**Who and why**
- We trim pressed car-body parts under contract inside customers' press shops, and build and service our own cells.
- Pressed flanks need cutting from all sides, beyond what a flat-bed cutter reaches.

**Product**
- A six-axis fibre laser cutting robot arm mounted on a gantry, with its control cabinet. 60 a year.

**Targets**
- Reach 1800 mm to the wrist centre; payload 12 kg, cutting head included.
- Main three axes at least 180 degrees/s, wrist axes at least 380 degrees/s.
- Head tilts 90 degrees either way from square to the forearm.
- Repeatability ±0.05 mm.
- Nozzle gap held on pressings that stray ±8 mm from nominal.
- At least 2.9 m of clear floor width under the arm for the fixture.
- Frame no higher than 3.4 m; whole machine no more than 3.5 t.

**Must fit**
- Tool flange ISO 9409-1-50-4-M6; cutting head with QBH fibre socket.
- 1.5 kW laser source. Its fibre may bend to 200 mm radius where it moves, 120 mm where it lies still.
- Nitrogen at 30 bar; chiller water.
- Three-phase 380 V, no more than 12 kW.
- Concrete floor. Two-channel emergency stops and an interlock to the customer's laser enclosure.

**Environment and service**
- Cutting dust and fume. No grease may drip on the parts.
- Our technicians must be able to take the arm down whole, and change any cabinet unit without removing the others.

**Maker**
- A steelwork and machine-building shop. No milling machine there takes the finished frame, and gear flanks cannot be ground.

# The design

**What the brief asks of the structure**

The worst pose is the arm stretched level with 12 kg at the cutting beam, 197 mm past the wrist centre. Estimated link masses, drives included, are upper arm 53 kg, elbow 29, forearm 17 and wrist 2.5.

- Shoulder: 9.81 × (53×0.38 + 29×0.89 + 17×1.28 + 2.5×1.65 + 12×1.85) = 920 N m.
- Elbow: 9.81 × (29×0.13 + 17×0.52 + 2.5×0.89 + 12×1.09) = 274 N m.
- Bend: 12 × 9.81 × 0.197 = 23 N m.
- Swivel bearing: an estimated 3220 N m of tilt when the arm also accelerates.

**Holding an arm over the fixture**

1. *Two legs, arm hung in the middle.* One column with a 2 m cantilever would free more floor. But even on a rigid column it sags twice as much as a 4 m beam of the same section that rests freely on two: 2³/3 against 4³/48. Columns 4000 mm apart on 720 mm foot plates leave 3280 mm of clear floor.
2. *A closed box beam.* The arm reaches out in front and twists the beam. The 360 mm box of 15 mm plate has a torsion constant of 345³ × 15 = 6.2×10⁸ mm⁴; the same plates as an open section have about 1/400 of that. At 3220 N m the beam twists 0.065 mrad and the columns, of 20 mm wall, bend 0.039 mrad. Together that is 0.19 mm at 1800 mm, so fine contours are cut at gentler accelerations.
3. *A seat machined last.* No mill takes the beam. A 30 mm pad is welded in, the beam is stress-relieved, and a portable mill bolted to the pad skims the seat. Two dowels locate the arm, one in a hole and one in a slot. Four M16 screws hold it from below.

**Six axes within 1800 mm**

4. *Link lengths.* 150 + 760 + √(200² + 867²) = 1800 mm.
5. *Drives.* Rated torque is motor × ratio × efficiency, or the reducer's limit if lower.

| Axis | Motor, ratio | Rated, N m | Static need, N m | Degrees/s |
|---|---|---|---|---|
| Swivel | 1.8 kW, 110:1 | 1010 | none, upright axis | 210 |
| Shoulder | 1.8 kW, 121:1 | 1110 | 920 | 210 |
| Elbow | 1 kW, 141:1 | 358 | 274 | 220 |
| Roll | 400 W, 60:1 | 53 | 23 | 435 |
| Bend | 200 W, 80:1 | 29 | 23 | 435 |
| Flange | 200 W, 50:1 | 22 | 12, load 100 mm off axis | 700 |

The swivel's 2450 N m peak on an estimated 180 kg m² gives 14 rad/s², so full speed takes about 0.3 s.

6. *A hollow swivel.* Cables wound round the outside would have to follow ±180 degrees. Instead the motor stands beside the axis and drives a hollow cycloidal reducer through 24 and 72 teeth of module 2. A tube of 54 mm bore carries everything down the middle. The reducer's bearing allows 3920 N m of tilt.
7. *Backlash.* The pair is hobbed with 0.18 mm of play, and an estimated 0.13 mm at most remains after hardening, as the flanks are not ground: 0.13 / 72 / 36.75 × 1800 = 0.088 mm at full reach, or ±0.044.
8. *Belts to the wrist.* Motors on the fork's cheeks would make the wrist 336 mm wide. Laid across the forearm, they drive bend and flange by 6 mm toothed belts inside a 170 mm width.
9. *Link materials.* Base and turret are cast iron, since their mass lies near the swivel. The upper arm is ductile iron: swivel starts load its slender shank to an estimated ±45 MPa, and ±94 at a fixture hole, still to be tested. Elbow housing, forearm and wrist are aluminium A356, because their mass loads the shoulder.

**A fibre that will not turn a tight corner**

10. *Outside the arm.* A U-turn at 200 mm radius needs 400 mm, and the wrist is 84 mm wide. The fibre runs through a conduit in the beam, down the swivel tube, through an eye at the elbow and a clamp on the forearm, then stands in a free bow of 1700 mm to the head. Gas and water hoses follow it in one sleeve.
11. *Electrical harness.* It passes outside shoulder and elbow and is clamped on both sides of swivel, shoulder and elbow. Only three thin cables pass through the wrist. The base's power and encoder connectors differ in size, so they cannot be swapped.

**Following the pressing**

12. A bought slide with 20 mm of stroke carries the head, and a capacitive sensor in the head measures the gap. The arm need not correct for the sheet.

**Cabinet**

13. Laser, controller and control panel stand on three shelves and slide out through one pair of doors; their leads are reached through the other pair. The laser stands lowest, with its water beside and below the mains connections. Two 8 A branches draw at most √3 × 380 × 8 = 5.3 kVA each.

**Making 60 a year**

- Gantry: sawn tube and laser- or flame-cut S235, welded. Gussets meet flat faces, clear of tube corners.
- Five arm links and the base: sand castings with about 3 mm of stock, and 1.5 to 3 degrees of draft on their main walls, milled at seats and pilots.
- Ducts and cabinet: mostly 2 mm sheet, laser-cut and bent.
- Motor covers, harness guard and cable clamps: PA12 printed from powder; this volume does not pay for moulds. Flat lids are laser-cut.
- Swivel gears: turned, hobbed and case-hardened, with ground bores.
- The arm's cable tubes, trunnion and spacers: turned from C45.
- Bought: motors with brakes, reducers, bearings, seals, belts, connectors, head, slide, laser and controller. The three wrist gear sets are made to order.

**Assembly and service**

1. Weld columns and beam; relieve the beam, then machine its pad. Anchor the columns and bolt the beam on.
2. Build swivel, turret and base on the floor; add shoulder, upper arm, elbow and forearm with wrist.
3. Raise the arm and bolt it to the pad; fit sensor, bracket, slide and head.
4. Fit ducts and cabinet, draw in the cables, set the axes by their zero marks, test the stops.
5. To take the arm down, part the hose sleeve under the beam's hatch, unplug the base, draw out the fibre and undo four screws. Before the first screw is loosened, a cradle on a lift truck must carry the arm, which would otherwise drop; the cradle's strength and balance have to be worked out.

**Check against the brief**

One change is still missing from the model below, the cradle in step 5 above, and it holds up the release.

- Reach 1800 mm: met.
- Payload 12 kg: met for holding torque at every axis, on the estimated masses; to be tested at full acceleration.
- Speeds: met by the motors' top speeds, 210 and 435 degrees/s at the slowest axes; the swivel is slowed to 30 near each end of its range. Not shown for lifting the level, loaded arm: at 180 degrees/s that takes 920 × 3.14 / 0.8 = 3.6 kW from the shoulder's 1.8 kW motor, whose short-time torque at 3630 rpm must be worked out before release.
- Tilt 90 degrees: met, ±110.
- Repeatability ±0.05 mm: to be tested, and at risk; the swivel gears alone can take ±0.044. The controller brings the swivel to each cut from the same side and at the same speed, so that the teeth's play is taken up alike on every part. Where the swivel reverses within a cut, a step of up to 0.088 mm remains, in the same place each time. If the test fails, a pair with less play, its flanks ground by a supplier, must replace this one.
- Sheet error ±8 mm: met for travel, ±10; how well the gap is held at cutting speed is to be tested.
- Clear floor 2.9 m: met, 3.28.
- Frame height 3.4 m: met, 3.0. The arm can rise higher in front of the beam, so the controller must cap it.
- Mass 3.5 t: met by estimate, 3.0.
- Flange, head socket and laser: met; four M6 on a 50 mm circle round a 31.5 mm pilot, QBH, and 1.5 kW.
- Fibre radius: to be tested through all arm and wrist poses for 200 mm, and as laid in cabinet, ducts and beam for 120.
- Nitrogen and water: hoses are rated 40 bar; leak test to come.
- 380 V, 12 kW: met, about 11 kVA with both branches fully loaded and the 24 V supply.
- Stops and interlock: two channels each; to be validated.
- Concrete floor: not shown. Twelve M20 chemical anchors hold each column; their depth and pull must be worked out once the customer has given the slab's thickness and strength.
- Dust and grease: to be tested. Lip seals, O-rings and forearm gaskets are fitted. The cables leave the base's connector box for the open swivel tube by a window of 120 × 38 mm; through it, and under a bare cover, metal dust would reach live contacts. A foam block, cut 1 mm larger all round, fills the window round the cables, and a rubber gasket lies under the cover.
- Cabinet units: met, the widest is 598 mm and the opening 750; a screwed door post comes out before a unit does.
- Taking the arm down whole: missed until the cradle of step 5 is worked out. Still to be tested is whether the fibre's plug passes the 54 mm swivel tube beside the cables.

Weak spots still open:

- The column faces stand 1820 mm from the swivel axis, so a stretched arm's head would strike them. The controller needs forbidden zones there, set and proven before the first cut.
- Only the swivel has a hard stop among the arm's axes. Its buffer suits the 25 J left at 30 degrees/s, not the 1200 J of full speed; safety-rated limits must slow the arm first, and their braking distances have yet to be worked out.

design.py (build123d, millimetres) builds the pieces and their assembly, and ends with product, the parts list, where each made piece names the folder of its shop programs. Part 1 of 6:

FILE: design.py
"""Gantry-hung six-axis fibre laser cutting robot, 1800 mm reach."""
import functools
import math
from bisect import bisect
from itertools import accumulate
from typing import NamedTuple

from build123d import *


WAYS = {"+X": (1, 0, 0), "-X": (-1, 0, 0), "+Y": (0, 1, 0), "-Y": (0, -1, 0), "+Z": (0, 0, 1), "-Z": (0, 0, -1)}


def toward(way, x=0, y=0, z=0):
    """The plane through x, y, z that looks this way."""
    return Plane((x, y, z), x_dir=(0, 1, 0) if way[1] == "X" else (1, 0, 0), z_dir=WAYS[way])


def polar(radius, angle):
    return radius * math.cos(math.radians(angle)), radius * math.sin(math.radians(angle))


def ring(count, circle, start=0):
    return [polar(circle / 2, start + 360 * k / count) for k in range(count)]


def corners(u, v):
    return [(-u, -v), (u, -v), (u, v), (-u, v)]


class Bolts(NamedTuple):
    """A set of screws. Their heads bear on the plane, and they pass through `grip` before the thread takes them."""
    plane: Plane
    points: list
    d: int
    length: int
    grip: float
    kind: str = "ISO4762"

    def moved(self, place):
        return self._replace(plane=Plane(place * self.plane.location))

    def places(self, depth=0):
        return [self.plane.location * Pos(u, v, -depth) for u, v in self.points]


# Screws: pitch, tap drill, clearance hole, counterbore, head, key
SCREW = {3: (0.5, 2.5, 3.4, 6.5, 5.5, 2.5), 4: (0.7, 3.3, 4.5, 8.5, 7, 3), 5: (0.8, 4.2, 5.5, 10.5, 8.5, 4), 6: (1, 5, 6.6, 11.5, 10, 5), 8: (1.25, 6.8, 9, 15, 13, 6),
         10: (1.5, 8.5, 11, 18, 16, 8), 12: (1.75, 10.2, 13.5, 21, 18, 10), 16: (2, 14, 17.5, 30, 24, 14), 20: (2.5, 17.5, 22, 40, 30, 17)}
BUTTON_HEAD = {3: (5.7, 1.65, 2), 4: (7.6, 2.2, 2.5), 5: (9.5, 2.75, 3), 6: (10.5, 3.3, 4)}
NUT = {5: (8, 4.7), 12: (18, 10.8), 20: (30, 18)}
PLAY, STOCK, DRAFT = 0.03, 3, 1.5  # clearance of a pilot, machining stock and draft of the castings
CLINCH = {4: (5.4, 7.9, 2), 6: (8.7, 11, 4)}  # self-clinching nuts: hole, body, height
CLINCH_HOLE = CLINCH[4][0]
FIXTURE_HOLE = 6.6  # large pieces are screwed to the mill's table through these

# ---- Gantry. The cut edges of all plate and sheet of 2 mm and more are deslagged and broken 0.3 to 0.5 by hand before coating; they are drawn square
SPAN, SECTION, WALL, COLUMN_WALL, TUBE_CORNER = 4000, 360, 15, 20, 25
BEAM_TOP, BEAM_LENGTH = 3000, 4520
BEAM_UNDER = BEAM_TOP - SECTION
FOOT, FOOT_T, CAP, CAP_T = 720, 30, 520, 20
COLUMN_TOP = BEAM_UNDER - 2 * CAP_T
OPENING, COLUMN_OPENINGS, BEAM_OPENING = 115, (180, 2335), 2732
GUSSET_AT, BEAM_GUSSET_AT = 130, 140
FOOT_GUSSET = [(0, 0), (160, 0), (160, 80), (55, 290), (0, 290)]
CAP_GUSSET = [(0, 0), (75, 0), (75, 30), (15, 140), (0, 140)]
BEAM_GUSSET = [(0, 0), (75, 0), (75, 25), (15, 120), (0, 120)]
ANCHOR_HOLE, ANCHOR_EDGE, ANCHOR_STEP = 24, 315, 240  # the two anchors at a corner stand over five diameters apart
ANCHORS = [p for s in (-1, 1) for k in (-1, 0, 1) for p in ((k * ANCHOR_STEP, s * ANCHOR_EDGE), (s * ANCHOR_EDGE, k * ANCHOR_STEP))]
CAP_BOLTS = Bolts(toward("+Z", z=BEAM_UNDER), corners(222, 222) + corners(65, 222), 20, 65, 2 * CAP_T, "ISO4017")
DIAPHRAGMS, DIAPHRAGM_T, DIAPHRAGM_WINDOW = (-1830, -1050, -260, 260, 1050, 1830), 10, (240, 220)
MAIN_HOLE, END_HOLE_AT = 100, (58, -20)  # the cables' way into the beam and out of the cabinet
PAD_LENGTH, PAD_T, PAD_DROP, PAD_HOLE, PAD_SEAT, PAD_SKIM = 420, 28, 5, 80, 378, 2
PAD_FIXTURE = corners(200, 130)  # a portable mill is bolted to the welded beam by these holes
# The fibre and the umbilical are pushed along a conduit in the beam, and led down into the arm through a hatch over the pad
CONDUIT, CONDUIT_WALL, CONDUIT_X, HATCH = 60, 2, (220, 1880), 160
CONDUIT_Z = BEAM_TOP - SECTION / 2 + DIAPHRAGM_WINDOW[1] / 2 - CONDUIT / 2
COUPLING_AT, COUPLING_PLATE = toward("+Z", 20, 25, 2760), (80, 30, 6)  # under the hatch the umbilical is parted, to take the arm down; the plate's width, overhang and thickness
MOUNT = BEAM_UNDER - PAD_DROP

# ---- Ducts and boxes, of 2 mm sheet; those on the right column are measured from its axis
SHEET, BEND, LONG_BEND = 2, 2, 4
TRUNK_Y, TRUNK_DEPTH, TRUNK_FOOT, TRUNK_TOP, JOG, JOG_Z = (-5, 115), 94, 70, 2950, 85, (2380, 2550)
TRUNK_MID = sum(TRUNK_Y) / 2
TRUNK_SPACERS = Bolts(toward("+X", SECTION / 2 + SHEET, TRUNK_MID), [(y, z) for y in (-46, 46) for z in (400, 1000, 1700, 2250)], 6, 12, SHEET)
TRUNK_SCREWS = Bolts(TRUNK_SPACERS.plane.offset(TRUNK_DEPTH - SHEET), TRUNK_SPACERS.points, 6, 10, SHEET, "ISO7380")
TRUNK_SEAM = 2300  # below it the trunk's face is a screwed cover
SIDE_HOLE, SIDE_HOLE_Y, SIDE_HOLE_Z = 50, -60, 1500
TRAY_X, TRAY_DEPTH, TRAY_Z = (-120, BEAM_LENGTH / 2), 125, (2815, TRUNK_TOP)
TRAY_HOLE_AT = toward("-Y", SECTION / 2 + JOG + TRUNK_DEPTH / 2, TRUNK_Y[1] - SHEET, sum(TRAY_Z) / 2)
TRAY_SCREWS = Bolts(toward("+Y", y=SECTION / 2 + SHEET, z=2900), [(x, 0) for x in (100, 750, 1450, 2100)], 6, 12, SHEET)
TRAY_SLACK = 1  # the screw next to the trunk locates the tray; the others pass through slots along the beam
DUCT_Y, DUCT_H, DUCT_X = (-25, 111), 80, (2450, 3205)
HOOD_HIGH, HOOD_LOW, DUCT_BOX_W = (170, 157), (274, 120), 156  # length and height of the duct's two end boxes, and their width
DUCT_TAB, DUCT_TAB_OUT = (90, 186), 6  # each box is screwed on by a tab of this width and top
DUCT_SCREWS = [Bolts(toward(way, x + WAYS[way][0] * (SHEET - DUCT_TAB_OUT - length), sum(DUCT_Y) / 2, DUCT_TAB[1] - 11), [(-25, 0), (25, 0)], 4, 8, SHEET, "ISO7380")
               for way, x, length in (("+X", DUCT_X[0], HOOD_HIGH[0]), ("-X", DUCT_X[1], HOOD_LOW[0]))]
PANEL_BOX, PANEL_AT = (300, 390, 160), toward("-Y", SPAN / 2 - 15, -SECTION / 2, 1395)
GAS_BOX, GAS_AT = (280, 560, 180), toward("+Y", SPAN / 2 + 35, SECTION / 2, 1360)
BOX_SCREWS = Bolts(toward("+Z", z=SHEET), corners(100, 140), 6, 12, SHEET)
BOX_LIP, CONTROL_HOLE, LAMP_HOLE, SPARE_HOLE = 30, 22.3, 8.3, 40
SPARE_AT, SIDE_KEY_AT = (140, 70), (-25, 125)
SCREEN, SCREEN_AT = (180, 130), (-5, 50)
STOP_AT, BUTTONS_AT, KEY_AT, LAMPS_AT = (-78, -138), [(0, -138), (78, -138)], (108, -60), [(-90, -88), (-62, -88), (0, -86)]
SCREEN_SCREWS = Bolts(toward("+Z", *SCREEN_AT, PANEL_BOX[2]), corners(100, 55), 3, 8, SHEET, "ISO7380")
VALVE_SCREWS = Bolts(toward("+Z", y=-150, z=SHEET + 8), [(-50, 0), (50, 0)], 4, 20, SHEET + 8)

# ---- Cabinet, measured from the middle of its plan
CABINET_AT = Pos(3840, -135, 0)
CAB_W, CAB_D, CAB_FLOOR, CAB_TOP, CAB_R, RIM = 710, 850, 90, 1640, 70, 48
HOOD_W, HOOD_PROUD, HOOD_TOP, HOOD_FOOT, HOOD_CORNER = 520, 18, 1745, 320, 50
RAIL, RAIL_LENGTH, RAIL_Z = 16, 70, (480, 1450)  # the fan's air leaves between the rails, by 2 x 16 x 376
RAIL_X = HOOD_W / 2 - SHEET - RAIL_LENGTH / 2
DOOR_Z, DOOR_HALF, DOOR_GAP, LOCKS_AT = (250, 1480), 401, 3, [(25, 505), (25, 1225)]
DOOR_MID, DOOR_OPENING = sum(DOOR_Z) / 2, (2 * DOOR_HALF, DOOR_Z[1] - DOOR_Z[0])
DOOR = (DOOR_HALF - 1.5 * DOOR_GAP, DOOR_OPENING[1] - 2 * DOOR_GAP, 25)  # each leaf is a tray
DOOR_LIP, FOAM, FOAM_W, FOAM_SQUEEZE, LAND, MULLION_Y, MULLION_DEPTH, MULLION_FOAM = 11, 12, 18, 3, (26, 46), (-38, 12), 20, (-9, 7)
DOOR_FACE = toward("+X", CAB_W / 2)
LAND_AT = toward("+X", CAB_W / 2 - DOOR[2] + FOAM_SQUEEZE - FOAM, z=DOOR_MID)
HINGE_PIN, HINGE_HOLE, HINGE_WASHER, HINGE_INSET = 6, 6.2, 2.5, (9, 8)  # inset from the leaf's face and from its edge
HINGE_X, HINGE_Y = CAB_W / 2 - HINGE_INSET[0], DOOR_HALF - DOOR_GAP - HINGE_INSET[1]
DOOR_SWING = math.floor(2 * math.degrees(math.atan2(DOOR_HALF - HINGE_Y, HINGE_INSET[0])))
MULLION_SCREWS = Bolts(LAND_AT.offset(SHEET), [(y, s * (DOOR_OPENING[1] / 2 - 33)) for y in (-27, -15) for s in (-1, 1)], 4, 8, SHEET, "ISO7380")
LOCK_DEPTH, BUTTON_DEPTH, CAM_T, CAM_RAMP = 14, 45, 4, FOAM_SQUEEZE + 0.5
CAM_DEPTH = CAB_W / 2 - LAND_AT.origin.X - SHEET + MULLION_DEPTH
CAM_SCREW = Bolts(toward("-Z", z=-CAM_DEPTH - CAM_T), [(0, 0)], 5, 8, CAM_T / 2)
HOOD_SCREWS = Bolts(toward("+Y", y=SHEET - CAB_D / 2), [(x, -z) for x in (-RAIL_X, RAIL_X) for z in RAIL_Z], 4, 10, SHEET, "ISO7380")
CASTERS, WHEEL, FLOOR_T, FLOOR_HOLE = corners(205, 335), 70, 4, (-170, 195)  # the floor hole's grommet is drawn without its bristles
FLOOR_TOP = CAB_FLOOR + SHEET + FLOOR_T
FAN, FAN_T, FAN_BORE, GLAND, GLAND_AT = 120, 38, 114, 32, (60, 260)
FAN_SCREWS = Bolts(toward("+Z", 0, -150, FLOOR_TOP + FAN_T), corners(52.5, 52.5), 4, 45, FAN_T)
FLOOR_STUD, DOOR_STUD, FOOT_STUD, BEAM_STUD = (-60, 60), (330, 340), (340, -22), (0, -60)  # earth studs
# The racked units face the +x doors, slide out through them one by one, and are screwed to the shelf's lip from the front. Their leads are reached through the -x doors.
# The laser stands lowest, and its water has a slot and a floor hole of its own, away from the cables
SHELF_Z, SHELF_W, SHELF_LIP = (335, 620, 1175), 560, 35
RACKED = {"Laser source": (483, 440, 222), "Robot controller": (598, 427, 490), "Control panel": (560, 400, 200)}  # width, depth, height
RACK_PORTS = {"Laser source": {"water in": -190, "water out": -150, "fibre": -90, "mains": 220},
              "Robot controller": {"mains": 120, "power": 155, "encoders": 188, "pendant": 283},
              "Control panel": {"fan": -30, "earth": 0, "stop": 30, "valve": 60, "screen": 90, "controller": 120, "interlock": 188, "laser": 220, "mains": 255}}
PORT, PORT_Z, PORT_LENGTH, RACK_FLANGE, RACK_LANE = 28, 60, 25, 3, -235
CABLE_SLOT, WATER_SLOT, WATER_Y = (70, -45, 300), (50, 90), -170
SHELF_WINDOW, SHELF_WINDOW_X = (280, 340), 60  # with the laser drawn out, a hand reaches fan, gland and casters through it
RACK_SCREWS = Bolts(toward("+X", SHELF_W / 2 + RACK_FLANGE, z=-20), [(-200, 0), (200, 0)], 6, 12, RACK_FLANGE)
CAB_SOCKETS = {name: toward("+Y", x, CAB_D / 2, 230) for name, x in (("interlock", -258), ("pendant", -208))}  # in the rear wall
CAB_BUTTONS = [(x, 1600) for x in (55, 117, 179)]
TOWER, TOWER_SCREWS = (80, 50, 245), Bolts(toward("+Z", -160, -280, HOOD_TOP + 5), [(-52, 0), (52, 0)], 4, 10, 5)

# ---- Arm. Each link is drawn about its own axis, hanging: -y is forward, and the upper arm lies on the +x side
SHOULDER_DROP, SHOULDER_OUT, UPPER_ARM, ELBOW_OFFSET, FOREARM, WRIST = 505, 150, 760, 200, 867, 100
LIFT = 2  # the forearm is raised by this angle, and the wrist bent back level
TO_SHOULDER, TO_ELBOW, TO_ROLL = Pos(0, -SHOULDER_OUT, -SHOULDER_DROP), Pos(0, 0, -UPPER_ARM), Pos(0, 0, -ELBOW_OFFSET)
TO_WRIST, TO_FLANGE = Pos(0, -FOREARM, 0), Pos(0, -WRIST, 0)


class Servo(NamedTuple):
    """A flange motor: its face on z = 0, its shaft toward +z."""
    frame: int
    pilot: int
    circle: int
    screw: int
    plate: int
    stator: int
    brake: int
    encoder: int
    collar: tuple
    shaft: tuple
    key: int
    pitch: int
    behind: int
    plugs: tuple = ()

    def socket(self, k):
        """The face of the power socket, 0, or of the encoder's, 1. A motor without plugs has its two leads moulded in there."""
        return toward("+X", 0.4 * self.frame, (0.5 - k) * self.pitch, -self.stator - self.brake - self.behind)

    def bolts(self, length):
        return Bolts(toward("-Z", z=-self.plate), ring(4, self.circle, 45), self.screw, length, self.plate)


class Cycloid(NamedTuple):
    """A two-stage cycloidal reducer with its main bearings: its output face on z = 0, its body toward -z."""
    hub: int
    length: int
    nose: int
    flange: int
    ledge: int
    seat: int
    pilot: int
    bore: int
    case_bolts: Bolts
    hub_bolts: Bolts

    @property
    def groove(self):
        return -self.seat - 12


class Clamp(NamedTuple):
    """Two like jaws that close on the plane. Cables run along its y, each lane (x, diameter); a wall may lie under the heads of the two screws."""
    plane: Plane
    size: tuple
    lanes: list
    screws: int
    length: int
    wall: int = 0

    @property
    def bolts(self):
        height = self.size[2]
        return Bolts(self.plane.offset(height + self.wall), [(-self.screws, 0), (self.screws, 0)], 5, self.length, 2 * height + self.wall)

    def lane(self, k, along):
        return tuple(self.plane.from_local_coords((self.lanes[k][0], along)))


# Drives. Flanges and pilots have the standard sizes
PLUGS, MOULDED_LEAD = (12, 10), 9  # the power and signal plugs of the wrist's motors and of the head
LARGE = Servo(130, 110, 145, 8, 12, 112, 28, 33, (28, 28), (22, 47), 6, 30, 12, (21, 15))
MEDIUM = Servo(80, 70, 90, 5, 8, 108, 30, 27, (22, 20), (19, 45), 6, 24, 10, (13, 10))
ROLL = Servo(60, 50, 70, 4, 7, 74, 22, 18, (17, 6), (14, 30), 5, 22, 11, PLUGS)
SMALL = Servo(60, 50, 70, 4, 7, 66, 22, 18, (17, 6), (14, 14.5), 5, 12, 6)
SWIVEL_RV = Cycloid(176, 73, 10, 250, 29, 49, 210, 76, Bolts(toward("+Z", z=-29), ring(14, 233), 10, 40, 20), Bolts(toward("+Z", z=21), ring(9, 142), 12, 40, 21))
SHOULDER_RV = Cycloid(160, 80, 17, 221, 25, 50, 184, 38, Bolts(toward("+Z", z=-25), ring(16, 204), 10, 40, 25), Bolts(toward("+Z", z=23), ring(12, 130), 12, 40, 23))
ELBOW_RV = Cycloid(118, 62, 13, 159, 22, 40, 133, 32, Bolts(toward("+Z", z=-22), ring(16, 148), 6, 30, 18), Bolts(toward("+Z", z=22), ring(8, 90), 10, 40, 22))
SWIVEL_AT, SHOULDER_AT, ELBOW_AT = toward("+Z", z=-121), toward("+X", 135), toward("+X", 108)
MODULE, GEAR_TEETH, PINION_TEETH, BACKLASH, GEAR_TOP, GEAR_FACE, GEAR_BORE = 2, 72, 24, 0.09, -212, 20, 74
# A 6814 is pressed on each end of the centre gear's sleeve, k5. Both outer rings slide in their seats, H7, and a wave spring under the lower one holds the upper one against the base
CENTRE_BEARING, CENTRE_BEARING_Z, BEARING_RELIEF, BEARING_FLOAT = (70, 90, 10), (-131, -248), 85, 0.3
CENTRE_JOURNAL, CENTRE_SEAT = CENTRE_BEARING[0] + 0.01, CENTRE_BEARING[1] + 0.02
WAVE_SPRING, WAVES, WAVE_ROOM = (80, 89.5, 0.6), 6, 2
GEAR_CENTRES = MODULE * (GEAR_TEETH + PINION_TEETH) / 2
GEAR_SCREWS = Bolts(toward("-Z", z=GEAR_TOP - GEAR_FACE + 5), ring(6, 92), 5, 25, GEAR_FACE - 5)
SWIVEL_MOTOR_AT, SHOULDER_MOTOR_AT, ELBOW_MOTOR_AT = toward("+Z", y=GEAR_CENTRES, z=-260), toward("+X", 33), toward("+X", 28)
# The input gears of shoulder and elbow are drawn onto their motors' shafts, and each runs in a lip seal: shaft, outside, width
SHOULDER_SEAL, ELBOW_SEAL, INPUT_SCREW = (35, 50, 7), (30, 42, 7), Bolts(toward("+Z", z=58), [(0, 0)], 6, 25, 11)
# Old grease leaves by a plug beside each of these motors
SWIVEL_OUTLET, SHOULDER_OUTLET, ELBOW_OUTLET = toward("-Z", -74, GEAR_CENTRES, SWIVEL_MOTOR_AT.origin.Z), toward("-X", SHOULDER_MOTOR_AT.origin.X, z=-74), toward("-X", ELBOW_MOTOR_AT.origin.X, z=-47.5)

# Base
BASE_PLATE, BASE_T, DRUM, DRUM_DEPTH, DRUM_WALL, DECK = 375, 40, 360, 185, 13, (-97, -128)
BOX_HALF, BOX_BACK, BOX_DEPTH, BOX_WALL = 110, 345, 155, 12
BOX_LUG_AT = toward("-Z", 88, 228, -BOX_DEPTH)
BASE_BOLTS = Bolts(toward("-Z", z=2 - BASE_T), corners(160, 130), 16, 60, BASE_T - 2)
DOWEL, DOWELS = 10, [(-130, -160), (130, -160)]
PAD_SLOT, PAD_SLOT_DEPTH = DOWEL + 0.03, 20  # the pad takes the first dowel in a hole and the second in a slot that points at it
SOCKETS, SOCKET_AT, SOCKET_W, SOCKET_H = [(-45, 270), (45, 270)], toward("+Z", z=-BASE_T - 2), 43, 100
SOCKET_LENGTHS, SOCKET_CUTS = (140, 93), ((35, 108), (35, 65))  # rectangular connectors, size 24 B for power and 10 B for the encoders
SOCKET_SCREWS = [Bolts(toward("+Z", *at, SOCKET_AT.origin.Z + 4), corners(16, length / 2 - 5), 4, 12, 4) for at, length in zip(SOCKETS, SOCKET_LENGTHS)]
TUBE, TUBE_BORE, TUBE_FLANGE, TUBE_END, TUBE_SEAL = 60, 54, 90, -259, (60, 72, 7)
TUBE_SCREWS = Bolts(toward("+Z", z=-95), ring(4, 76, 45), 5, 14, 5)
# The harness and the four leads of motors 1 and 2 are clamped on both sides of the swivel, and the harness on both sides of shoulder and elbow
HARNESS, UMBILICAL, POWER_LEAD, SIGNAL_LEAD, FIBRE, SQUEEZE = 22, 16, 10, 6, 7, 0.5
BASE_CLAMP = Clamp(toward("+Z", y=194, z=-73), (96, 20, 20), [(-25, POWER_LEAD), (-39, POWER_LEAD), (24, SIGNAL_LEAD), (34, SIGNAL_LEAD), (0, HARNESS)], 15, 60, 11)
# A foam block, squeezed all round, shuts the window by which the cables leave the connector box for the swivel tube
BASE_WINDOW, CABLE_SEAL_Y, WINDOW_SQUEEZE = (120, 38), (162, 184), 1
BASE_FIXTURE = ring(8, 260, 22.5)
BASE_DECK_SEAT = toward("+Z", z=-100), [(164, 0, 0), (TUBE, 28, 1)]
BASE_HUB_SEAT = toward("-Z", z=DECK[1]), [(SWIVEL_RV.hub, 7, 1), (BEARING_RELIEF, 8, 0)]
# Grease rises from the turret through the swivel reducer, and leaves by a passage in the deck
VENT, VENT_ANGLE, VENT_FROM, VENT_THREAD = 9, 140, 60, 12
VENT_AT = Plane((*polar(178, VENT_ANGLE), -110.5), z_dir=(*polar(1, VENT_ANGLE), 0))
VENT_RISER = toward("-Z", *polar(VENT_FROM, VENT_ANGLE), SWIVEL_AT.origin.Z)
BASE_COVER_AT, COVER_T, GASKET_T, GASKET_GAP = toward("+Y", y=BOX_BACK, z=-(BASE_T + BOX_DEPTH) / 2), 3, 1, 0.8
BOX_MOUTH = 2 * (BOX_HALF - BOX_WALL), BOX_DEPTH - BASE_T - 2 * BOX_WALL - 2
BASE_COVER_SCREWS = Bolts(BASE_COVER_AT.offset(COVER_T), corners(80, 51), 4, 12, COVER_T + GASKET_GAP)
BOARD, BOARD_T, STANDOFF, STANDOFF_HOLE, BOARD_AT = (100, 64), 1.6, 8, 4.2, toward("-Y", -38, BOX_BACK - 5, BASE_COVER_AT.origin.Z)
BOARD_SCREWS = Bolts(toward("+Z", z=BOARD_T), corners(45, 27), 3, 6, BOARD_T)
BATTERY_SCREWS = Bolts(toward("-Y", 55, BOX_BACK - 3, BASE_COVER_AT.origin.Z), [(-26, 0), (26, 0)], 3, 6, 3)

# Turret. Rows: depth, x from and to, forward from and to, fullness, widest line
TURRET_RIM, RIM_Z, TURRET_DRUM, TURRET_FLOOR = 380, (-188, -206), 344, -263
NECK = [(245, -150, 150, 38, 164, (2.1, 4), 68), (312, -138, 138, 38, 176, (2.3, 4), 72), (355, -92, 115, 39, 205, (2.8, 4), 95),
        (405, -27, 112, 42, 238, (4, 4), 125), (455, -24, 108, 58, 240, (4, 4), 148), (500, -15, 100, 80, 222, (3, 3), 150)]
NECK_WALL, NECK_WINDOW = 12, (64, 30, -335)
SHOULDER_CONE = [(190, -33), (204, 15), (236, 58), (266, 96), (270, 104), (270, 121)]
TURRET_FIXTURE = [*(polar(161, angle) for angle in (125, 150, 175)), (137, 150), (137, 175)]
SWIVEL_SEAT = toward("+Z", z=-170), [(264, 0, 0), (SWIVEL_RV.pilot, 34, 1)]
SWIVEL_SEAL_SEAT = toward("+Z", z=-238), [(CENTRE_SEAT, CENTRE_BEARING[2] + WAVE_ROOM, 0.5), (TUBE_SEAL[1], CENTRE_BEARING[2] + WAVE_ROOM + TUBE_SEAL[2], 0.5), (64, 25, 0)]
# The swivel's hard stop, inside the base's skirt: a dog on the base pushes a slider along a groove in the turret onto a buffer, 3 degrees past each end of the range.
# Dog, nose and foot are half angles
STOP_R, STOP_W, STOP_FLOOR, STOP_DOG, STOP_NOSE, STOP_FOOT, OVERRUN, SLIDER = 156.5, 33, -197, 5, 5, 11, 3, (10, 25)
STOP_TRAVEL = STOP_DOG + STOP_NOSE + OVERRUN
BUFFER_ANGLE = STOP_TRAVEL + STOP_FOOT + math.degrees(math.asin(STOP_W / 2 / STOP_R))
CLAMP_AT = toward("-Z", 136, 14, -312)  # holds the harness under the wing
CLAMP_SCREWS = Bolts(CLAMP_AT.offset(12), [(0, 20), (0, -20)], 5, 20, 12)
LEAD_CLAMP = Clamp(Plane((-110, 0, TURRET_FLOOR - 25), x_dir=(0, 1, 0), z_dir=(0, 0, -1)), (68, 20, 25), [(16, POWER_LEAD), (-16, POWER_LEAD), (4.5, SIGNAL_LEAD), (-4.5, SIGNAL_LEAD)], 27, 60)
SWIVEL_MOTOR_SEAT = toward("-Z", y=GEAR_CENTRES, z=-260), [(168, 0, 0), (LARGE.pilot, 5, 1), (56, 22, 0)]
SHOULDER_SEAT = toward("+X", 118), [(274, 0, 0), (226, 33, 1), (SHOULDER_RV.pilot, 65, 1)]
SHOULDER_MOTOR_SEAT = toward("-X", -30), [(194, 0, 0), (168, 63, 1), (LARGE.pilot, 68, 1), (SHOULDER_SEAL[1], 75, 0.5), (40, 83, 0)]
SHOULDER_COVER_SCREWS = Bolts(toward("-X", -38), ring(4, 179, 45), 4, 16, 8)
GREASE_AT, GREASE_PORT = Plane((*polar(184, -50), -224), z_dir=(*polar(1, -50), 0)), 10  # M10 x 1

# Upper arm. Rows: length, y from and to, x from and to, fullness, widest line
ARM_MID = 148
ARM_ROWS = [(s, -w, w, x0, x1, 5, ARM_MID) for s, w, x0, x1 in
            [(-108, 108, 130, 184), (30, 105, 130, 185), (130, 84, 133, 191), (240, 62, 136, 197), (420, 57, 136, 197), (570, 58, 133, 194), (670, 74, 119, 179), (745, 86, 105, 167), (846, 86, 105, 167)]]
ARM_ROOM = [(s, -w, w, x0, x1, 4, 155) for s, w, x0, x1 in [(112, 68, 142, 170), (205, 56, 144, 171), (290, 50, 145, 187), (420, 48, 145, 187), (570, 48, 142, 182), (655, 58, 132, 168)]]
ELBOW_FLUTE_AT, ELBOW_FLUTE = Plane((187.5, 0, -590), x_dir=(0, 1, 0), z_dir=(1, 0, -0.15)), (8, 40, 130)  # half widths at its ends, and length
CORE_HOLE, CORE_HOLES = 30, (190, 400, 600)
ARM_FIXTURE = [(34, -s) for s in (215, 470, 662)]
ARM_SHOULDER_SEAT = toward("-X", 121), [(260, 0, 0), (SHOULDER_RV.hub, 14, 1)]
ARM_ELBOW_SEAT = toward("-X", 98, z=-UPPER_ARM), [(184, 0, 0), (ELBOW_RV.hub, 10, 1)]
ARM_CAP_SEAT = toward("+X", 160, z=-UPPER_ARM), [(140, 0, 0), (114, 30, 0)]
ARM_WELL_SEAT = toward("+X", 158), [(157, 0, 0)]
ARM_GREASE_AT = [ARM_WELL_SEAT[0], toward("+X", 130, z=-UPPER_ARM)]
ARM_CAP_SCREWS = Bolts(ARM_CAP_SEAT[0].offset(COVER_T), ring(4, 127, 45), 4, 10, COVER_T, "ISO7380")
GUARD_AT, GUARD, GUARD_RIB, HARNESS_Y = toward("+X", 200, z=-325), (130, 156, 34), (12, 55), 50
GUARD_SCREWS = Bolts(GUARD_AT.offset(10), [(-20, -55), (-20, 55), (14, -55), (14, 55)], 5, 18, 10)

# Elbow housing
ROLL_HOUSING, ROLL_FRONT, ROLL_BACK, ROLL_CASE, ROLL_HUB, ROLL_BORE = 160, -273, -30, 120, 84, 40
ELBOW_HUB = [(158, -63), (184, -45), (200, 0), (195, 98)]
ELBOW_WEB, WEB_X = [(30, 60), (-22, 126), (-200, -28), (-262, -135), (-262, -200), (-40, -200), (-40, -122), (30, -84)], (-58, 54)
ELBOW_POCKETS = {1: [(-60, 64), (-186, -42), (-228, -116), (-150, -140), (-58, -140), (-58, -70)], -1: [(-60, 64), (-186, -42), (-238, -132), (-150, -150), (-58, -150), (-58, -70)]}
BARREL_AT, BARREL, BARREL_ROOM, BARREL_DEPTH = toward("+X", 190, -180, 35 - ELBOW_OFFSET), 140, 104, 107
ROLL_MOTOR_AT = toward("-X", 88, BARREL_AT.origin.Y, BARREL_AT.origin.Z)
CARRIER, CARRIER_FLANGE, CARRIER_T, CARRIER_LENGTH, SHIM = 52, 84, 8, 25, 0.5  # the hypoid pinion's cartridge, and the shim that sets its mesh
ROLL_MOTOR_SCREWS = ROLL.bolts(25)._replace(grip=ROLL.plate + CARRIER_T + SHIM)
ELBOW_SEAT = toward("+X", 95), [(200, 0, 0), (163, 27, 1), (ELBOW_RV.pilot, 51, 1)]
ELBOW_MOTOR_SEAT = toward("-X", -60), [(164, 0, 0), (110, 88, 1), (MEDIUM.pilot, 93, 1), (ELBOW_SEAL[1], 100, 0.5), (34, 104, 0)]
CARRIER_DEPTH = BARREL_AT.origin.X - ROLL_MOTOR_AT.origin.X
ROLL_MOTOR_SEAT = BARREL_AT, [(146, 0, 0), (CARRIER_FLANGE + 2, CARRIER_DEPTH + CARRIER_T + SHIM, 0), (CARRIER, CARRIER_DEPTH + CARRIER_LENGTH + 0.5, 1)]
ROLL_SEAT = toward("-Y", y=ROLL_FRONT, z=-ELBOW_OFFSET), [(164, 0, 0), (ROLL_CASE, 113, 1)]
ROLL_BACK_SEAT = toward("+Y", y=ROLL_BACK, z=-ELBOW_OFFSET), [(164, 0, 0)]
ROLL_CASE_SCREWS = Bolts(toward("+Y", y=-151.5, z=-ELBOW_OFFSET), ring(4, 100), 8, 20, 8.5)
# A tube with a lip seal parts the hypoid's grease from the cables
ROLL_TUBE_AT, ROLL_SEAL, ROLL_TUBE_BORE, ROLL_TUBE_PILOT, ROLL_TUBE_FLANGE = toward("+Y", y=-143, z=-ELBOW_OFFSET), (35, 47, 7), 30, 76, 104
ROLL_TUBE_SEAT = ROLL_TUBE_AT, [(ROLL_TUBE_FLANGE + 2, 0, 0), (ROLL_TUBE_PILOT, 17.5, 2.8)]
ROLL_TUBE_SCREWS = Bolts(toward("+Z", z=4), ring(4, 92, 45), 4, 12, 4)
ROLL_GREASE_AT, PLUG_FACE, ROLL_RING_Y = [toward("-X", -70, -184, z - ELBOW_OFFSET) for z in (-28, 28)], 16, -265
ROLL_LID_SCREWS = Bolts(ROLL_BACK_SEAT[0].offset(COVER_T), ring(4, 144, 45), 4, 12, COVER_T)
BARREL_SCREWS = Bolts(BARREL_AT.offset(9), ring(4, 124, 45), 5, 20, 9)
ELBOW_COVER_SCREWS = Bolts(toward("-X", -68), ring(4, 134, 45), 4, 16, 8)
HARNESS_PORT, LEAD_PORT, HARNESS_PORT_Y, PINION_PORT = 44, 16, -72, 25
FIBRE_EYE, FIBRE_EYE_AT = 72, (-116, -238)  # an ear of the roll lid, through which fibre and umbilical slide
ELBOW_CLAMP = Clamp(Plane((140, ROLL_BACK - 24, -ELBOW_OFFSET), x_dir=(0, 0, 1), z_dir=(0, 1, 0)), (54, 20, 24), [(0, HARNESS)], 19, 60, COVER_T)  # on a second ear of the lid
TERMINAL, TERMINAL_FRONT = (56, 50), -78
TERMINAL_SCREWS = Bolts(ROLL_LID_SCREWS.plane, [(-18, 0), (18, 0)], 4, 12, COVER_T, "ISO7380")

# Forearm
FORE_ROOT, FORE_HALF, CHEEK, FORK_HALF, THROAT, TIP_R = -276, 81, 62, 44, 108, 54
FORE_TOP = [(-300, 58), (-400, 53), (-560, 45), (-680, 48), (-775, 57)]
FORE_BOTTOM = [(-300, -60), (-400, -65), (-560, -69), (-680, -66), (-790, -55)]
FORE_RIM, FORE_COVER_FROM = 11, -405
FORE_SEAT = toward("+Y", y=FORE_ROOT), [(138, 0, 0), (ROLL_HUB, 3, 0.5)]
ROLL_HUB_SCREWS = Bolts(toward("+Y", y=-201), ring(8, 64, 22.5), 6, 90, 78)
MOTOR_DROP, BELT_CENTRES, BELT_X, BELT_W = -10, {-1: 195, 1: 273}, 70, 6  # belts 486 and 642 long
WRIST_MOTOR_Y = {side: math.sqrt(c ** 2 - MOTOR_DROP ** 2) - FOREARM for side, c in BELT_CENTRES.items()}
WRIST_MOTOR_AT = {side: toward("+X" if side > 0 else "-X", side * CHEEK, y, MOTOR_DROP) for side, y in WRIST_MOTOR_Y.items()}
MOTOR_WINDOW, MOTOR_PLATE = (68, 64), (104, 66, 5)
PLATE_SCREWS = Bolts(toward("+Z", z=MOTOR_PLATE[2]), corners(42, 25), 5, 12, MOTOR_PLATE[2])
PLATE_SEAT, POCKET_FLOOR, FORE_FIXTURE = (114, 70), CHEEK + 2, [(y, z) for y in (-432, -741) for z in (-28, 12)]  # the belt pockets' floors stay as cast between the seats
# The leads of motors 5 and 6 and of the head plug into a terminal, which shuts a hand hole in the right belt pocket and lifts out on their slack
HAND_HOLE_AT, HAND_HOLE, HAND_SEAT, FORE_TERMINAL, PLUG_PITCH = toward("+X", CHEEK, -486, MOTOR_DROP), (66, 62), (92, 74), (62, 58, 26), 22
HAND_SCREWS = Bolts(HAND_HOLE_AT.offset(4), [(-39, 0), (39, 0)], 4, 12, 4)
FORE_SOCKETS = {(user, k): toward("-X", CHEEK - FORE_TERMINAL[2], HAND_HOLE_AT.origin.Y + (k - 1) * PLUG_PITCH, MOTOR_DROP + (row - 1) * PLUG_PITCH)
                for row, (user, count) in enumerate((("motor 5", 2), ("motor 6", 2), ("head", 3))) for k in range(count)}  # 0 power, 1 encoder, 2 sensors
PULLEY_TEETH, PULLEY_D, PULLEY_W, PULLEY_FLANGE, WASHER_T = 32, 29.8, 9, 34, 1.5  # HTD 3M
BEND_AT, TRUNNION_AT = toward("-X", -CHEEK, -FOREARM), toward("+X", CHEEK, -FOREARM)
BEND_CASE, BEND_HUB, TRUNNION_PILOT, JOURNAL = 68, 52, 48, 35
FORK_SEATS = {side: (plane, [(85, 0, 0), (d, CHEEK - FORK_HALF + 1, 0.5)]) for side, plane, d in ((-1, BEND_AT, BEND_CASE), (1, TRUNNION_AT, TRUNNION_PILOT))}
BEND_FLANGE = 2.5
BEND_CASE_SCREWS = Bolts(toward("+Z", z=4.5), ring(8, 77), 3, 12, 4.5)  # one head lies between the belt's strands, and the next two well outside them
BEVEL_SEAL, BEVEL_SEAL_Z = (19, 27, 4), -27  # keeps the bevel gears' grease from the belt
TRUNNION_SCREWS = Bolts(toward("+Z", z=4), ring(4, 62, 45), 3, 12, 4)
COVER_FACE = FORE_HALF + GASKET_GAP + COVER_T
# A bracket under four screws of the left cover carries the hoses' coupling, and a clamp whose jaws open, so that the fibre's plug need pass no hole there
BRACKET_COUPLING_AT, BRACKET_HOLES = toward("-Y", -145, -458, -8), slice(2, 6)
FIBRE_CLAMP = Clamp(toward("-Z", -109, -511, -58), (30, 34, 12), [(0, FIBRE)], 10, 35, COVER_T)

# Wrist. Rows: length, x from and to, z from and to, fullness, widest line
WRIST_HALF, WRIST_NOSE, FLANGE_CASE = 42, 84, 66
WRIST_ROWS = [(-51, -45, 45, -51, 51, 5, 0), (12, -45, 45, -51, 51, 4.5, 0), (52, -44, 44, -48, 48, 2.8, 0), (87, -42, 42, -43, 43, 2.1, 0)]
WRIST_HUB_SEAT = toward("-X", -WRIST_HALF), [(BEND_HUB, 2, 0.5)]
# The head's three cables bend about the axis over a saddle in an open slot; a wall and a tube with a lip seal part them from the bevel gears' grease
WRIST_SLOT, SADDLE, SADDLE_Y, SADDLE_WRAP, WRIST_SEAL, WRIST_TUBE_BORE, WRIST_TUBE_Y = 24, 24, -6, 130, (28, 38, 7), 23, (9, 32)
WRIST_SEAL_Y, WRIST_GREASE_AT = 25, [toward("+Y", 27, 46, z) for z in (-10, 10)]
# A 6807 is pressed onto the trunnion, k5, up to its shoulder. The outer ring slides in the wrist, H7, on anti-fretting paste, and stands clear of the seat's floor: the bend reducer alone locates the wrist
SUPPORT, SUPPORT_FLOAT = (JOURNAL, 47, 7), 0.5
WRIST_BEARING_SEAT = toward("+X", WRIST_HALF), [(SUPPORT[1] + 0.02, SUPPORT[2] + SUPPORT_FLOAT, 0.5), (44, 25, 0)]
WRIST_NOSE_SEAT = toward("-Y", y=-WRIST_NOSE), [(92, 0, 0), (FLANGE_CASE, 56, 0.5), (54, 69, 0), (WRIST_SEAL[0], WRIST_NOSE - WRIST_TUBE_Y[0], 0.5)]
BEND_HUB_SCREWS = Bolts(toward("-X", -46.5), ring(6, 30, 30), 5, 16, 6.5)
FLANGE_CASE_SCREWS = Bolts(toward("-Y", y=-WRIST_NOSE - 6), ring(8, 73, 22.5), 3, 14, 6)

# Tool, measured from the flange: ISO 9409-1-50-4-M6
TOOL_FLANGE, TOOL_PILOT, SENSOR, SENSOR_T, BRACKET, BRACKET_T = 63, 31.5, 78, 18, (76, -46, 66), 10
SENSOR_SCREWS = Bolts(toward("-Y", y=-10), ring(4, 50), 6, 18, 10)
BRACKET_SCREWS = Bolts(toward("-Y", y=-SENSOR_T - 4), ring(4, 66, 45), 5, 12, 4)
SLIDE_BACK, SLIDE_FRONT, CARRIAGE_FRONT, STROKE, BEAM_AXIS = -SENSOR_T - BRACKET_T, -52, -62, 20, -97
SLIDE_SCREWS = Bolts(toward("-Y", y=SLIDE_BACK - 17, z=10), corners(30, 48), 5, 25, 17)
HEAD_SCREWS = Bolts(toward("-Y", y=CARRIAGE_FRONT - 10, z=10), corners(31, 26), 6, 18, 10)
HEAD_BODY, HEAD_TOP, NOZZLE_TIP = (-44, 141), 227, -184
HEAD_AT = toward("+Z", y=BEAM_AXIS)
SLIDE_SOCKETS = [toward("-X", -30, -36, z) for z in (97, 78, 116)]  # power, encoder and sensors
# Two dowels locate the bracket and the slide on the sensor, one way round, and two the head on the carriage.
# Sensor and slide take the first dowel in a hole and the second in a slot that points at it
TOOL_DOWEL, BRACKET_DOWELS, HEAD_DOWELS = 5, [polar(32, s * 67) for s in (-1, 1)], [(-31, 10), (31, 16)]
DOWEL_SEAT, DOWEL_DEPTH, DOWEL_SLACK = TOOL_DOWEL + 0.01, 5.5, 0.5
# Fused silica: focal length and height of the flat face. The fibre ends 96 above the collimator, and the focus lies at the nozzle's tip
LENS, LENS_EDGE, GLASS_INDEX, COLLIMATOR, FOCUS_LENS = 30, 3, 1.45, (100, 121), (200, 14)

# Zero marks: at each axis a pin hole on either side of the seam, which a gauge of two pins brings into line
MARK, MARK_DEPTH = 3.5, 5
MARKS = {"base": [toward("-X", -177, z=-175)],
         "turret": [toward("-X", -TURRET_RIM / 2, z=-198), toward("+Y", 111, 135 - SHOULDER_OUT, -SHOULDER_DROP)],
         "upper arm": [toward("+Y", 128, 127.5), toward("+Y", 105, 89, -UPPER_ARM)],
         "elbow": [toward("+Y", 88, 98), toward("-X", -ROLL_HOUSING / 2, -255, -ELBOW_OFFSET)],
         "forearm": [toward("-X", -66.5, -284), toward("-Z", -52, -FOREARM, -53)],
         "wrist": [toward("-Z", -22, 0, -51)],
         "flange case": [Plane((polar(40, 135)[0], -87, polar(40, 135)[1]), z_dir=(-1, 0, 1))],
         "flange": [Plane((polar(TOOL_FLANGE / 2, 135)[0], 5, polar(TOOL_FLANGE / 2, 135)[1]), z_dir=(-1, 0, 1))]}


# ---------------------------------------------------------------- Features that many pieces share
def spin(plane, profile, mode=Mode.ADD):
    """Revolves a profile of (diameter, height) about the plane's z."""
    points = [plane.from_local_coords((d / 2, 0, h)) for d, h in profile]
    revolve(Face(Wire.make_polygon(points)), Axis(plane.origin, plane.z_dir), mode=mode)


def solid_of(profile):
    return [(0, profile[0][1]), *profile, (0, profile[-1][1])]


def rod(plane, d, start, end, mode=Mode.ADD):
    add(Solid.make_cylinder(d / 2, abs(end - start), plane.offset(min(start, end))), mode=mode)


def block(xs, ys, zs, mode=Mode.ADD):
    add(Solid.make_box(*(abs(b - a) for a, b in (xs, ys, zs)), Plane((min(xs), min(ys), min(zs)))), mode=mode)


def outline(plane, points, radius=0):
    with BuildSketch() as sketch:
        Polygon(*(points if sum(a[0] * b[1] - a[1] * b[0] for a, b in zip(points, points[1:] + points[:1])) > 0 else points[::-1]), align=None)
        if radius:
            fillet(sketch.vertices(), radius)
    return plane * sketch.sketch


def oblong(plane, width, height, radius, u=0, v=0):
    return outline(plane, [(u + a, v + b) for a, b in corners(width / 2, height / 2)], radius)


def pierce(plane, points, d, depth, above=0):
    add([Solid.make_cylinder(d / 2, depth + above, Plane(plane.location * Pos(u, v, -depth))) for u, v in points], mode=Mode.SUBTRACT)


def slots(plane, points, width, slack, depth, angle=0):
    """Holes drawn out by `slack` each way, at an angle to the plane's x."""
    with BuildSketch() as sketch:
        with Locations(*points):
            SlotCenterToCenter(2 * slack, width, rotation=angle)
    extrude(plane * sketch.sketch, depth, dir=-plane.z_dir, mode=Mode.SUBTRACT)


def clear(bolts, sunk=0, over=0):
    """Clearance holes, and counterbores that reach `sunk` above the heads' seat."""
    pierce(bolts.plane, bolts.points, SCREW[bolts.d][2], bolts.grip + over)
    if sunk:
        pierce(bolts.plane, bolts.points, SCREW[bolts.d][3], 0, sunk)


def thread_depth(bolts):
    return bolts.length - bolts.grip + 2 * SCREW[bolts.d][0]


def tap(bolts, through=0):
    """Tapped holes: through a wall of that thickness, or blind, with the drill's run-out and point."""
    pitch, core = SCREW[bolts.d][:2]
    if through:
        return pierce(bolts.plane.offset(-bolts.grip), bolts.points, bolts.d, through)
    depth = thread_depth(bolts)
    end = depth + 2 * pitch
    profile = [(0, 0), (bolts.d, 0), (bolts.d, -depth), (core, -depth), (core, -end), (0, -end - core / 2 / math.tan(math.radians(70)))]
    hole = Solid.revolve(Face(Wire.make_polygon([(d / 2, 0, h) for d, h in profile])), 360, Axis.Z)
    add([hole.moved(place) for place in bolts.places(bolts.grip)], mode=Mode.SUBTRACT)


def blind(plane, d, depth, above=2):
    """A drilled hole that ends in the drill's point."""
    spin(plane, [(0, above), (d, above), (d, -depth), (0, -depth - d / 2 / math.tan(math.radians(59)))], Mode.SUBTRACT)


def zero_marks(link):
    for plane in MARKS[link]:
        blind(plane, MARK, MARK_DEPTH)


def sector(z, inner, outer, middle, half):
    """A part of a ring about the z axis."""
    with BuildSketch() as sketch:
        with BuildLine():
            arcs = [CenterArc((0, 0), r, middle - half, 2 * half) for r in (inner, outer)]
            for end in (0, 1):
                Line(arcs[0] @ end, arcs[1] @ end)
        make_face()
    return Plane.XY.offset(z) * sketch.sketch


def clinch(bolts):
    """Holes in sheet for self-clinching nuts."""
    pierce(bolts.plane.offset(-bolts.grip), bolts.points, CLINCH[bolts.d][0], SHEET)


def bore(seat, above=STOCK + 3):
    """A machined seat: its plane, and its steps as (diameter, depth, lead-in); a step of no depth faces the end."""
    plane, steps = seat
    profile, top = [(0, above)], None
    for d, depth, lead in steps:
        mouth = 0 if top is None else -top
        profile += [(d + 2 * lead, above)] * (top is None)
        profile += [(d + 2 * lead, mouth), (d, mouth - lead)] if lead else [(d, mouth)] * (top is not None)
        profile.append((d, -depth))
        top = depth
    spin(plane, profile + [(0, -top)], Mode.SUBTRACT)


def seat_moved(seat, place):
    return Plane(place * seat[0].location), seat[1]

def bent(plane, points, radius=BEND, t=SHEET):
    """The section of a bent strip: one face runs through the points, and the metal lies to its left."""
    points = [Vector(p) for p in points]
    ways = [(b - a).normalized() for a, b in zip(points, points[1:])]
    lefts = [Vector(-w.Y, w.X) for w in ways]
    other = [p + s * t for p, s in zip(points, [lefts[0], *((a + b) / (1 + a.dot(b)) for a, b in zip(lefts, lefts[1:])), lefts[-1]])]
    with BuildSketch() as sketch:
        Polygon(*points, *other[::-1], align=None)
        for k in range(1, len(points) - 1):
            inner, outer = (other[k], points[k]) if ways[k - 1].cross(ways[k]).Z > 0 else (points[k], other[k])
            fillet(sketch.vertices().sort_by_distance(inner)[0], radius)
            fillet(sketch.vertices().sort_by_distance(outer)[0], radius + t)
    return plane * sketch.sketch


def section(x, y0, y1, z0, z1, n, mid, slope):
    """The outline across X at x: y0 to y1 wide at height mid, z0 to z1 high. n: 2 an ellipse, 6 nearly square. Both halves lean in by slope, the draft."""
    y, half, edges = (y0 + y1) / 2, (y1 - y0) / 2, []
    for high, power in zip((z1 - mid, z0 - mid), n):
        lean = min(slope * abs(high), 0.6 * half)
        turns = [k * math.pi / 400 for k in range(401)]
        rise = [abs(math.sin(t)) ** (2 / power) if 0 < k < 400 else 0 for k, t in enumerate(turns)]
        fine = [Vector(x, y + (half - lean * r) * math.copysign(abs(math.cos(t)) ** (2 / power), math.cos(t)), mid + high * r) for t, r in zip(turns, rise)]
        run = [0, *accumulate((b - a).length for a, b in zip(fine, fine[1:]))]
        spots = [(bisect(run, s := run[-1] * k / 12) - 1, s) for k in range(1, 12)]
        points = [fine[0], *(fine[i] + (fine[i + 1] - fine[i]) * ((s - run[i]) / (run[i + 1] - run[i])) for i, s in spots), fine[-1]]
        ways = [Vector(0, -lean, way * high).normalized() * (run[-1] / 12) for way in (1, -1)]
        edges.append(Edge.make_spline(points, ways, parameters=list(range(13)), scale=False))
    return Wire(edges)


def rounded(row, depth, about):
    """Rows that close an end over depth, as a barrel about "y" or "z"."""
    x, y0, y1, z0, z1, n, mid = row
    y, out = (y0 + y1) / 2, []
    for f in (0.12, 0.2, 0.3, 0.4, 0.5, 0.6, 0.7, 0.8, 0.87, 0.93, 0.97, 0.99, 1):
        fy, fz = (1, f) if about == "y" else (f, 1 - (1 - f) ** 4 * 1.3)
        out.append((x + depth * (1 - math.sqrt(1 - f * f)), y + (y0 - y) * fy, y + (y1 - y) * fy, mid + (z0 - mid) * fz, mid + (z1 - mid) * fz, n, mid))
    return out


def even(rows):
    """Rows at even steps, on curves that pass through the given ones and never overshoot them."""
    flat = [(*r[:5], *(r[5] if isinstance(r[5], tuple) else (r[5], r[5])), r[6]) for r in rows]
    steps = [math.hypot(b[0] - a[0], max(abs(v - u) for u, v in zip(a[1:5], b[1:5]))) for a, b in zip(flat, flat[1:])]
    rates = [[(v - u) / h for u, v in zip(a, b)] for a, b, h in zip(flat, flat[1:], steps)]
    slopes = [rates[0], *([2 * p * q / (p + q) if p * q > 0 else 0 for p, q in zip(a, b)] for a, b in zip(rates, rates[1:])), rates[-1]]
    out, count = [], min(max(round(sum(steps) / 15), 20), 40)
    for i in range(count):
        s, k = i * sum(steps) / (count - 1), 0
        while k < len(steps) - 1 and s > steps[k]:
            s, k = s - steps[k], k + 1
        t, h = s / steps[k], steps[k]
        r = [(1 + 2 * t) * (1 - t) ** 2 * a + t * (1 - t) ** 2 * h * p + t * t * (3 - 2 * t) * b + t * t * (t - 1) * h * q for a, b, p, q in zip(flat[k], flat[k + 1], slopes[k], slopes[k + 1])]
        out.append((*r[:5], (r[5], r[6]), r[7]))
    return out


def body(rows, at, start=None, end=None):
    """A smooth solid along the plane's x through rows (x, y0, y1, z0, z1, n, mid). start, end: (depth, "y" or "z") rounds that end."""
    rows = (rounded(rows[0], *start) if start else rows[:1]) + rows[1:-1] + (rounded(rows[-1], -end[0], end[1])[::-1] if end else rows[-1:])
    rows = even(rows)
    near = [(rows[max(k - 1, 0)], rows[min(k + 1, len(rows) - 1)]) for k in range(len(rows))]
    steep = [min(math.hypot(1, max(abs(b[1] - a[1]), abs(b[2] - a[2])) / (b[0] - a[0])), 4) for a, b in near]
    return Solid.make_loft([at * section(*r, math.tan(math.radians(DRAFT)) * s) for r, s in zip(rows, steep)])


def gear_outline(teeth):
    """Involute teeth of 20 degrees, the first on +x."""
    pitch = MODULE * teeth / 2
    base, root, tip = pitch * math.cos(math.radians(20)), pitch - 1.25 * MODULE, pitch + MODULE
    involute = lambda r: math.tan(a := math.acos(min(base / r, 1))) - a
    half = lambda r: math.degrees((math.pi * MODULE / 2 - BACKLASH) / (2 * pitch) + involute(pitch) - involute(r))
    low = root + 0.3 * MODULE
    flank = [(root, half(low) + math.degrees(0.25 * MODULE / root)), *((r, half(r)) for r in (low + (tip - low) * k / 5 for k in range(6)))]
    edges = []
    for k in range(teeth):
        a, step = 360 * k / teeth, 360 / teeth
        rising, falling = [Vector(polar(r, a - w)) for r, w in flank], [Vector(polar(r, a + w)) for r, w in flank[::-1]]
        edges += [Edge.make_spline(rising), Edge.make_three_point_arc(rising[-1], polar(tip, a), falling[0]), Edge.make_spline(falling),
                  Edge.make_three_point_arc(falling[-1], polar(root, a + step / 2), polar(root, a + step - flank[0][1]))]
    return Face(Wire(edges))


KEY_ROOM = 0.3


def key_top(motor):
    return motor.shaft[0] / 2 + motor.key * 0.4


def keyed_bore(motor, start, end, tight=0):
    """The bore and DIN 6885 keyway for this motor's shaft; a fitted keyway is narrower by `tight` a side."""
    rod(Plane.XY, motor.shaft[0], start, end, Mode.SUBTRACT)
    block((0, key_top(motor) + KEY_ROOM), (tight - motor.key / 2, motor.key / 2 - tight), (start, end), Mode.SUBTRACT)


def shaft_key(motor, start, end, mode=Mode.ADD):
    block((key_top(motor) - motor.key, key_top(motor)), (PLAY - motor.key / 2, motor.key / 2 - PLAY), (start + 0.5, end - 0.5), mode)


def keyed_shaft(motor, start, end, screw, key=Mode.ADD):
    """A shaft end with its parallel key, or the seat for one, and its tapped centre hole."""
    rod(Plane.XY, motor.shaft[0] - PLAY, start, end)
    shaft_key(motor, start, end, key)
    rod(Plane.XY, screw, end - 3 * screw, end, Mode.SUBTRACT)


# ---------------------------------------------------------------- Gantry
def column_tube():
    with BuildPart() as tube:
        with BuildSketch(Plane.XY.offset(FOOT_T)):
            RectangleRounded(SECTION, SECTION, TUBE_CORNER)
            RectangleRounded(SECTION - 2 * COLUMN_WALL, SECTION - 2 * COLUMN_WALL, TUBE_CORNER - COLUMN_WALL, mode=Mode.SUBTRACT)
        extrude(amount=COLUMN_TOP - FOOT_T)
        pierce(toward("-Y", y=-SECTION / 2), [(0, z) for z in COLUMN_OPENINGS], OPENING, COLUMN_WALL)
    return tube.part


def make_left_column():
    return column_tube()


def make_right_column():
    with BuildPart() as column:
        add(column_tube())
        pierce(toward("+X", SECTION / 2), [(SIDE_HOLE_Y, SIDE_HOLE_Z), (TRUNK_MID, SIDE_HOLE_Z)], SIDE_HOLE, COLUMN_WALL)
        for bolts in column_screws():
            tap(bolts)
        for box in (PANEL_AT, GAS_AT):
            pierce(Plane(Pos(-SPAN / 2, 0, 0) * box.location), [(0, 0)], SIDE_HOLE, COLUMN_WALL)  # cable way
    return column.part


def column_screws():
    boxed = ((BOX_SCREWS, PANEL_AT), (BOX_SCREWS, GAS_AT), (VALVE_SCREWS, GAS_AT))
    return TRUNK_SPACERS, *(bolts.moved(Pos(-SPAN / 2, 0, 0) * box.location) for bolts, box in boxed)


def make_foot_plate():
    with BuildPart() as plate:
        extrude(oblong(Plane.XY, FOOT, FOOT, 10), FOOT_T)
        pierce(Plane.XY.offset(FOOT_T), ANCHORS, ANCHOR_HOLE, FOOT_T)
        pierce(Plane.XY.offset(FOOT_T), [(0, 0)], OPENING, FOOT_T)  # grout hole
    return plate.part


def make_cap_plate():
    with BuildPart() as plate:
        extrude(oblong(Plane.XY, CAP, CAP, 8), CAP_T)
        pierce(Plane.XY.offset(CAP_T), CAP_BOLTS.points, SCREW[CAP_BOLTS.d][2], CAP_T)
    return plate.part


def gusset(points):
    with BuildPart() as plate:
        extrude(outline(Plane.XY, points), WALL / 2, both=True)
    return plate.part


def make_foot_gusset():
    return gusset(FOOT_GUSSET)


def make_cap_gusset():
    return gusset(CAP_GUSSET)


def make_beam_gusset():
    return gusset(BEAM_GUSSET)


def make_front_web(rear=False):
    """A side of the beam, notched for the arm's pad."""
    face = toward("-Y")
    with BuildPart() as web:
        block((-BEAM_LENGTH / 2, BEAM_LENGTH / 2), (0, WALL), (BEAM_UNDER, BEAM_TOP))
        block((-PAD_LENGTH / 2, PAD_LENGTH / 2), (0, WALL), (MOUNT, MOUNT + PAD_T), Mode.SUBTRACT)
        if rear:
            tap(TRAY_SCREWS.moved(Pos(0, WALL - SECTION / 2, 0)), WALL)
        else:
            pierce(face, [(s * SPAN / 2, BEAM_OPENING) for s in (-1, 1)], OPENING, WALL)
    return web.part


def make_rear_web():
    return make_front_web(rear=True)


def make_beam_top():
    with BuildPart() as plate:
        Box(BEAM_LENGTH, SECTION - 2 * WALL, WALL)
        Hole(HATCH / 2)
    return plate.part


def make_conduit():
    with BuildPart() as conduit:
        rod(toward("+X"), CONDUIT, *CONDUIT_X)
        rod(toward("+X"), CONDUIT - 2 * CONDUIT_WALL, *CONDUIT_X, Mode.SUBTRACT)
    return conduit.part


def make_coupling_plate():
    width, overhang, t = COUPLING_PLATE
    x, y, z = COUPLING_AT.origin
    with BuildPart() as plate:
        block((x - width / 2, x + width / 2), (y - overhang, SECTION / 2 - WALL), (z - t, z))
        pierce(COUPLING_AT, [(0, 0)], GLAND + 0.5, t)
    return plate.part


def make_beam_bottom():
    with BuildPart() as plate:
        Box((BEAM_LENGTH - PAD_LENGTH) / 2, SECTION - 2 * WALL, WALL)
    return plate.part


def make_diaphragm():
    with BuildPart() as plate:
        with BuildSketch() as sketch:
            Rectangle(SECTION - 2 * WALL, SECTION - 2 * WALL)
            chamfer(sketch.vertices(), 15)
            RectangleRounded(*DIAPHRAGM_WINDOW, 60, mode=Mode.SUBTRACT)
        extrude(amount=DIAPHRAGM_T / 2, both=True)
    return plate.part


def make_left_end_plate(window=False):
    with BuildPart() as plate:
        with BuildSketch():
            Rectangle(SECTION - 2 * WALL, SECTION - 2 * WALL)
            if window:
                with Locations(END_HOLE_AT):
                    Circle(MAIN_HOLE / 2, mode=Mode.SUBTRACT)
        extrude(amount=DIAPHRAGM_T / 2, both=True)
    return plate.part


def make_right_end_plate():
    return make_left_end_plate(window=True)
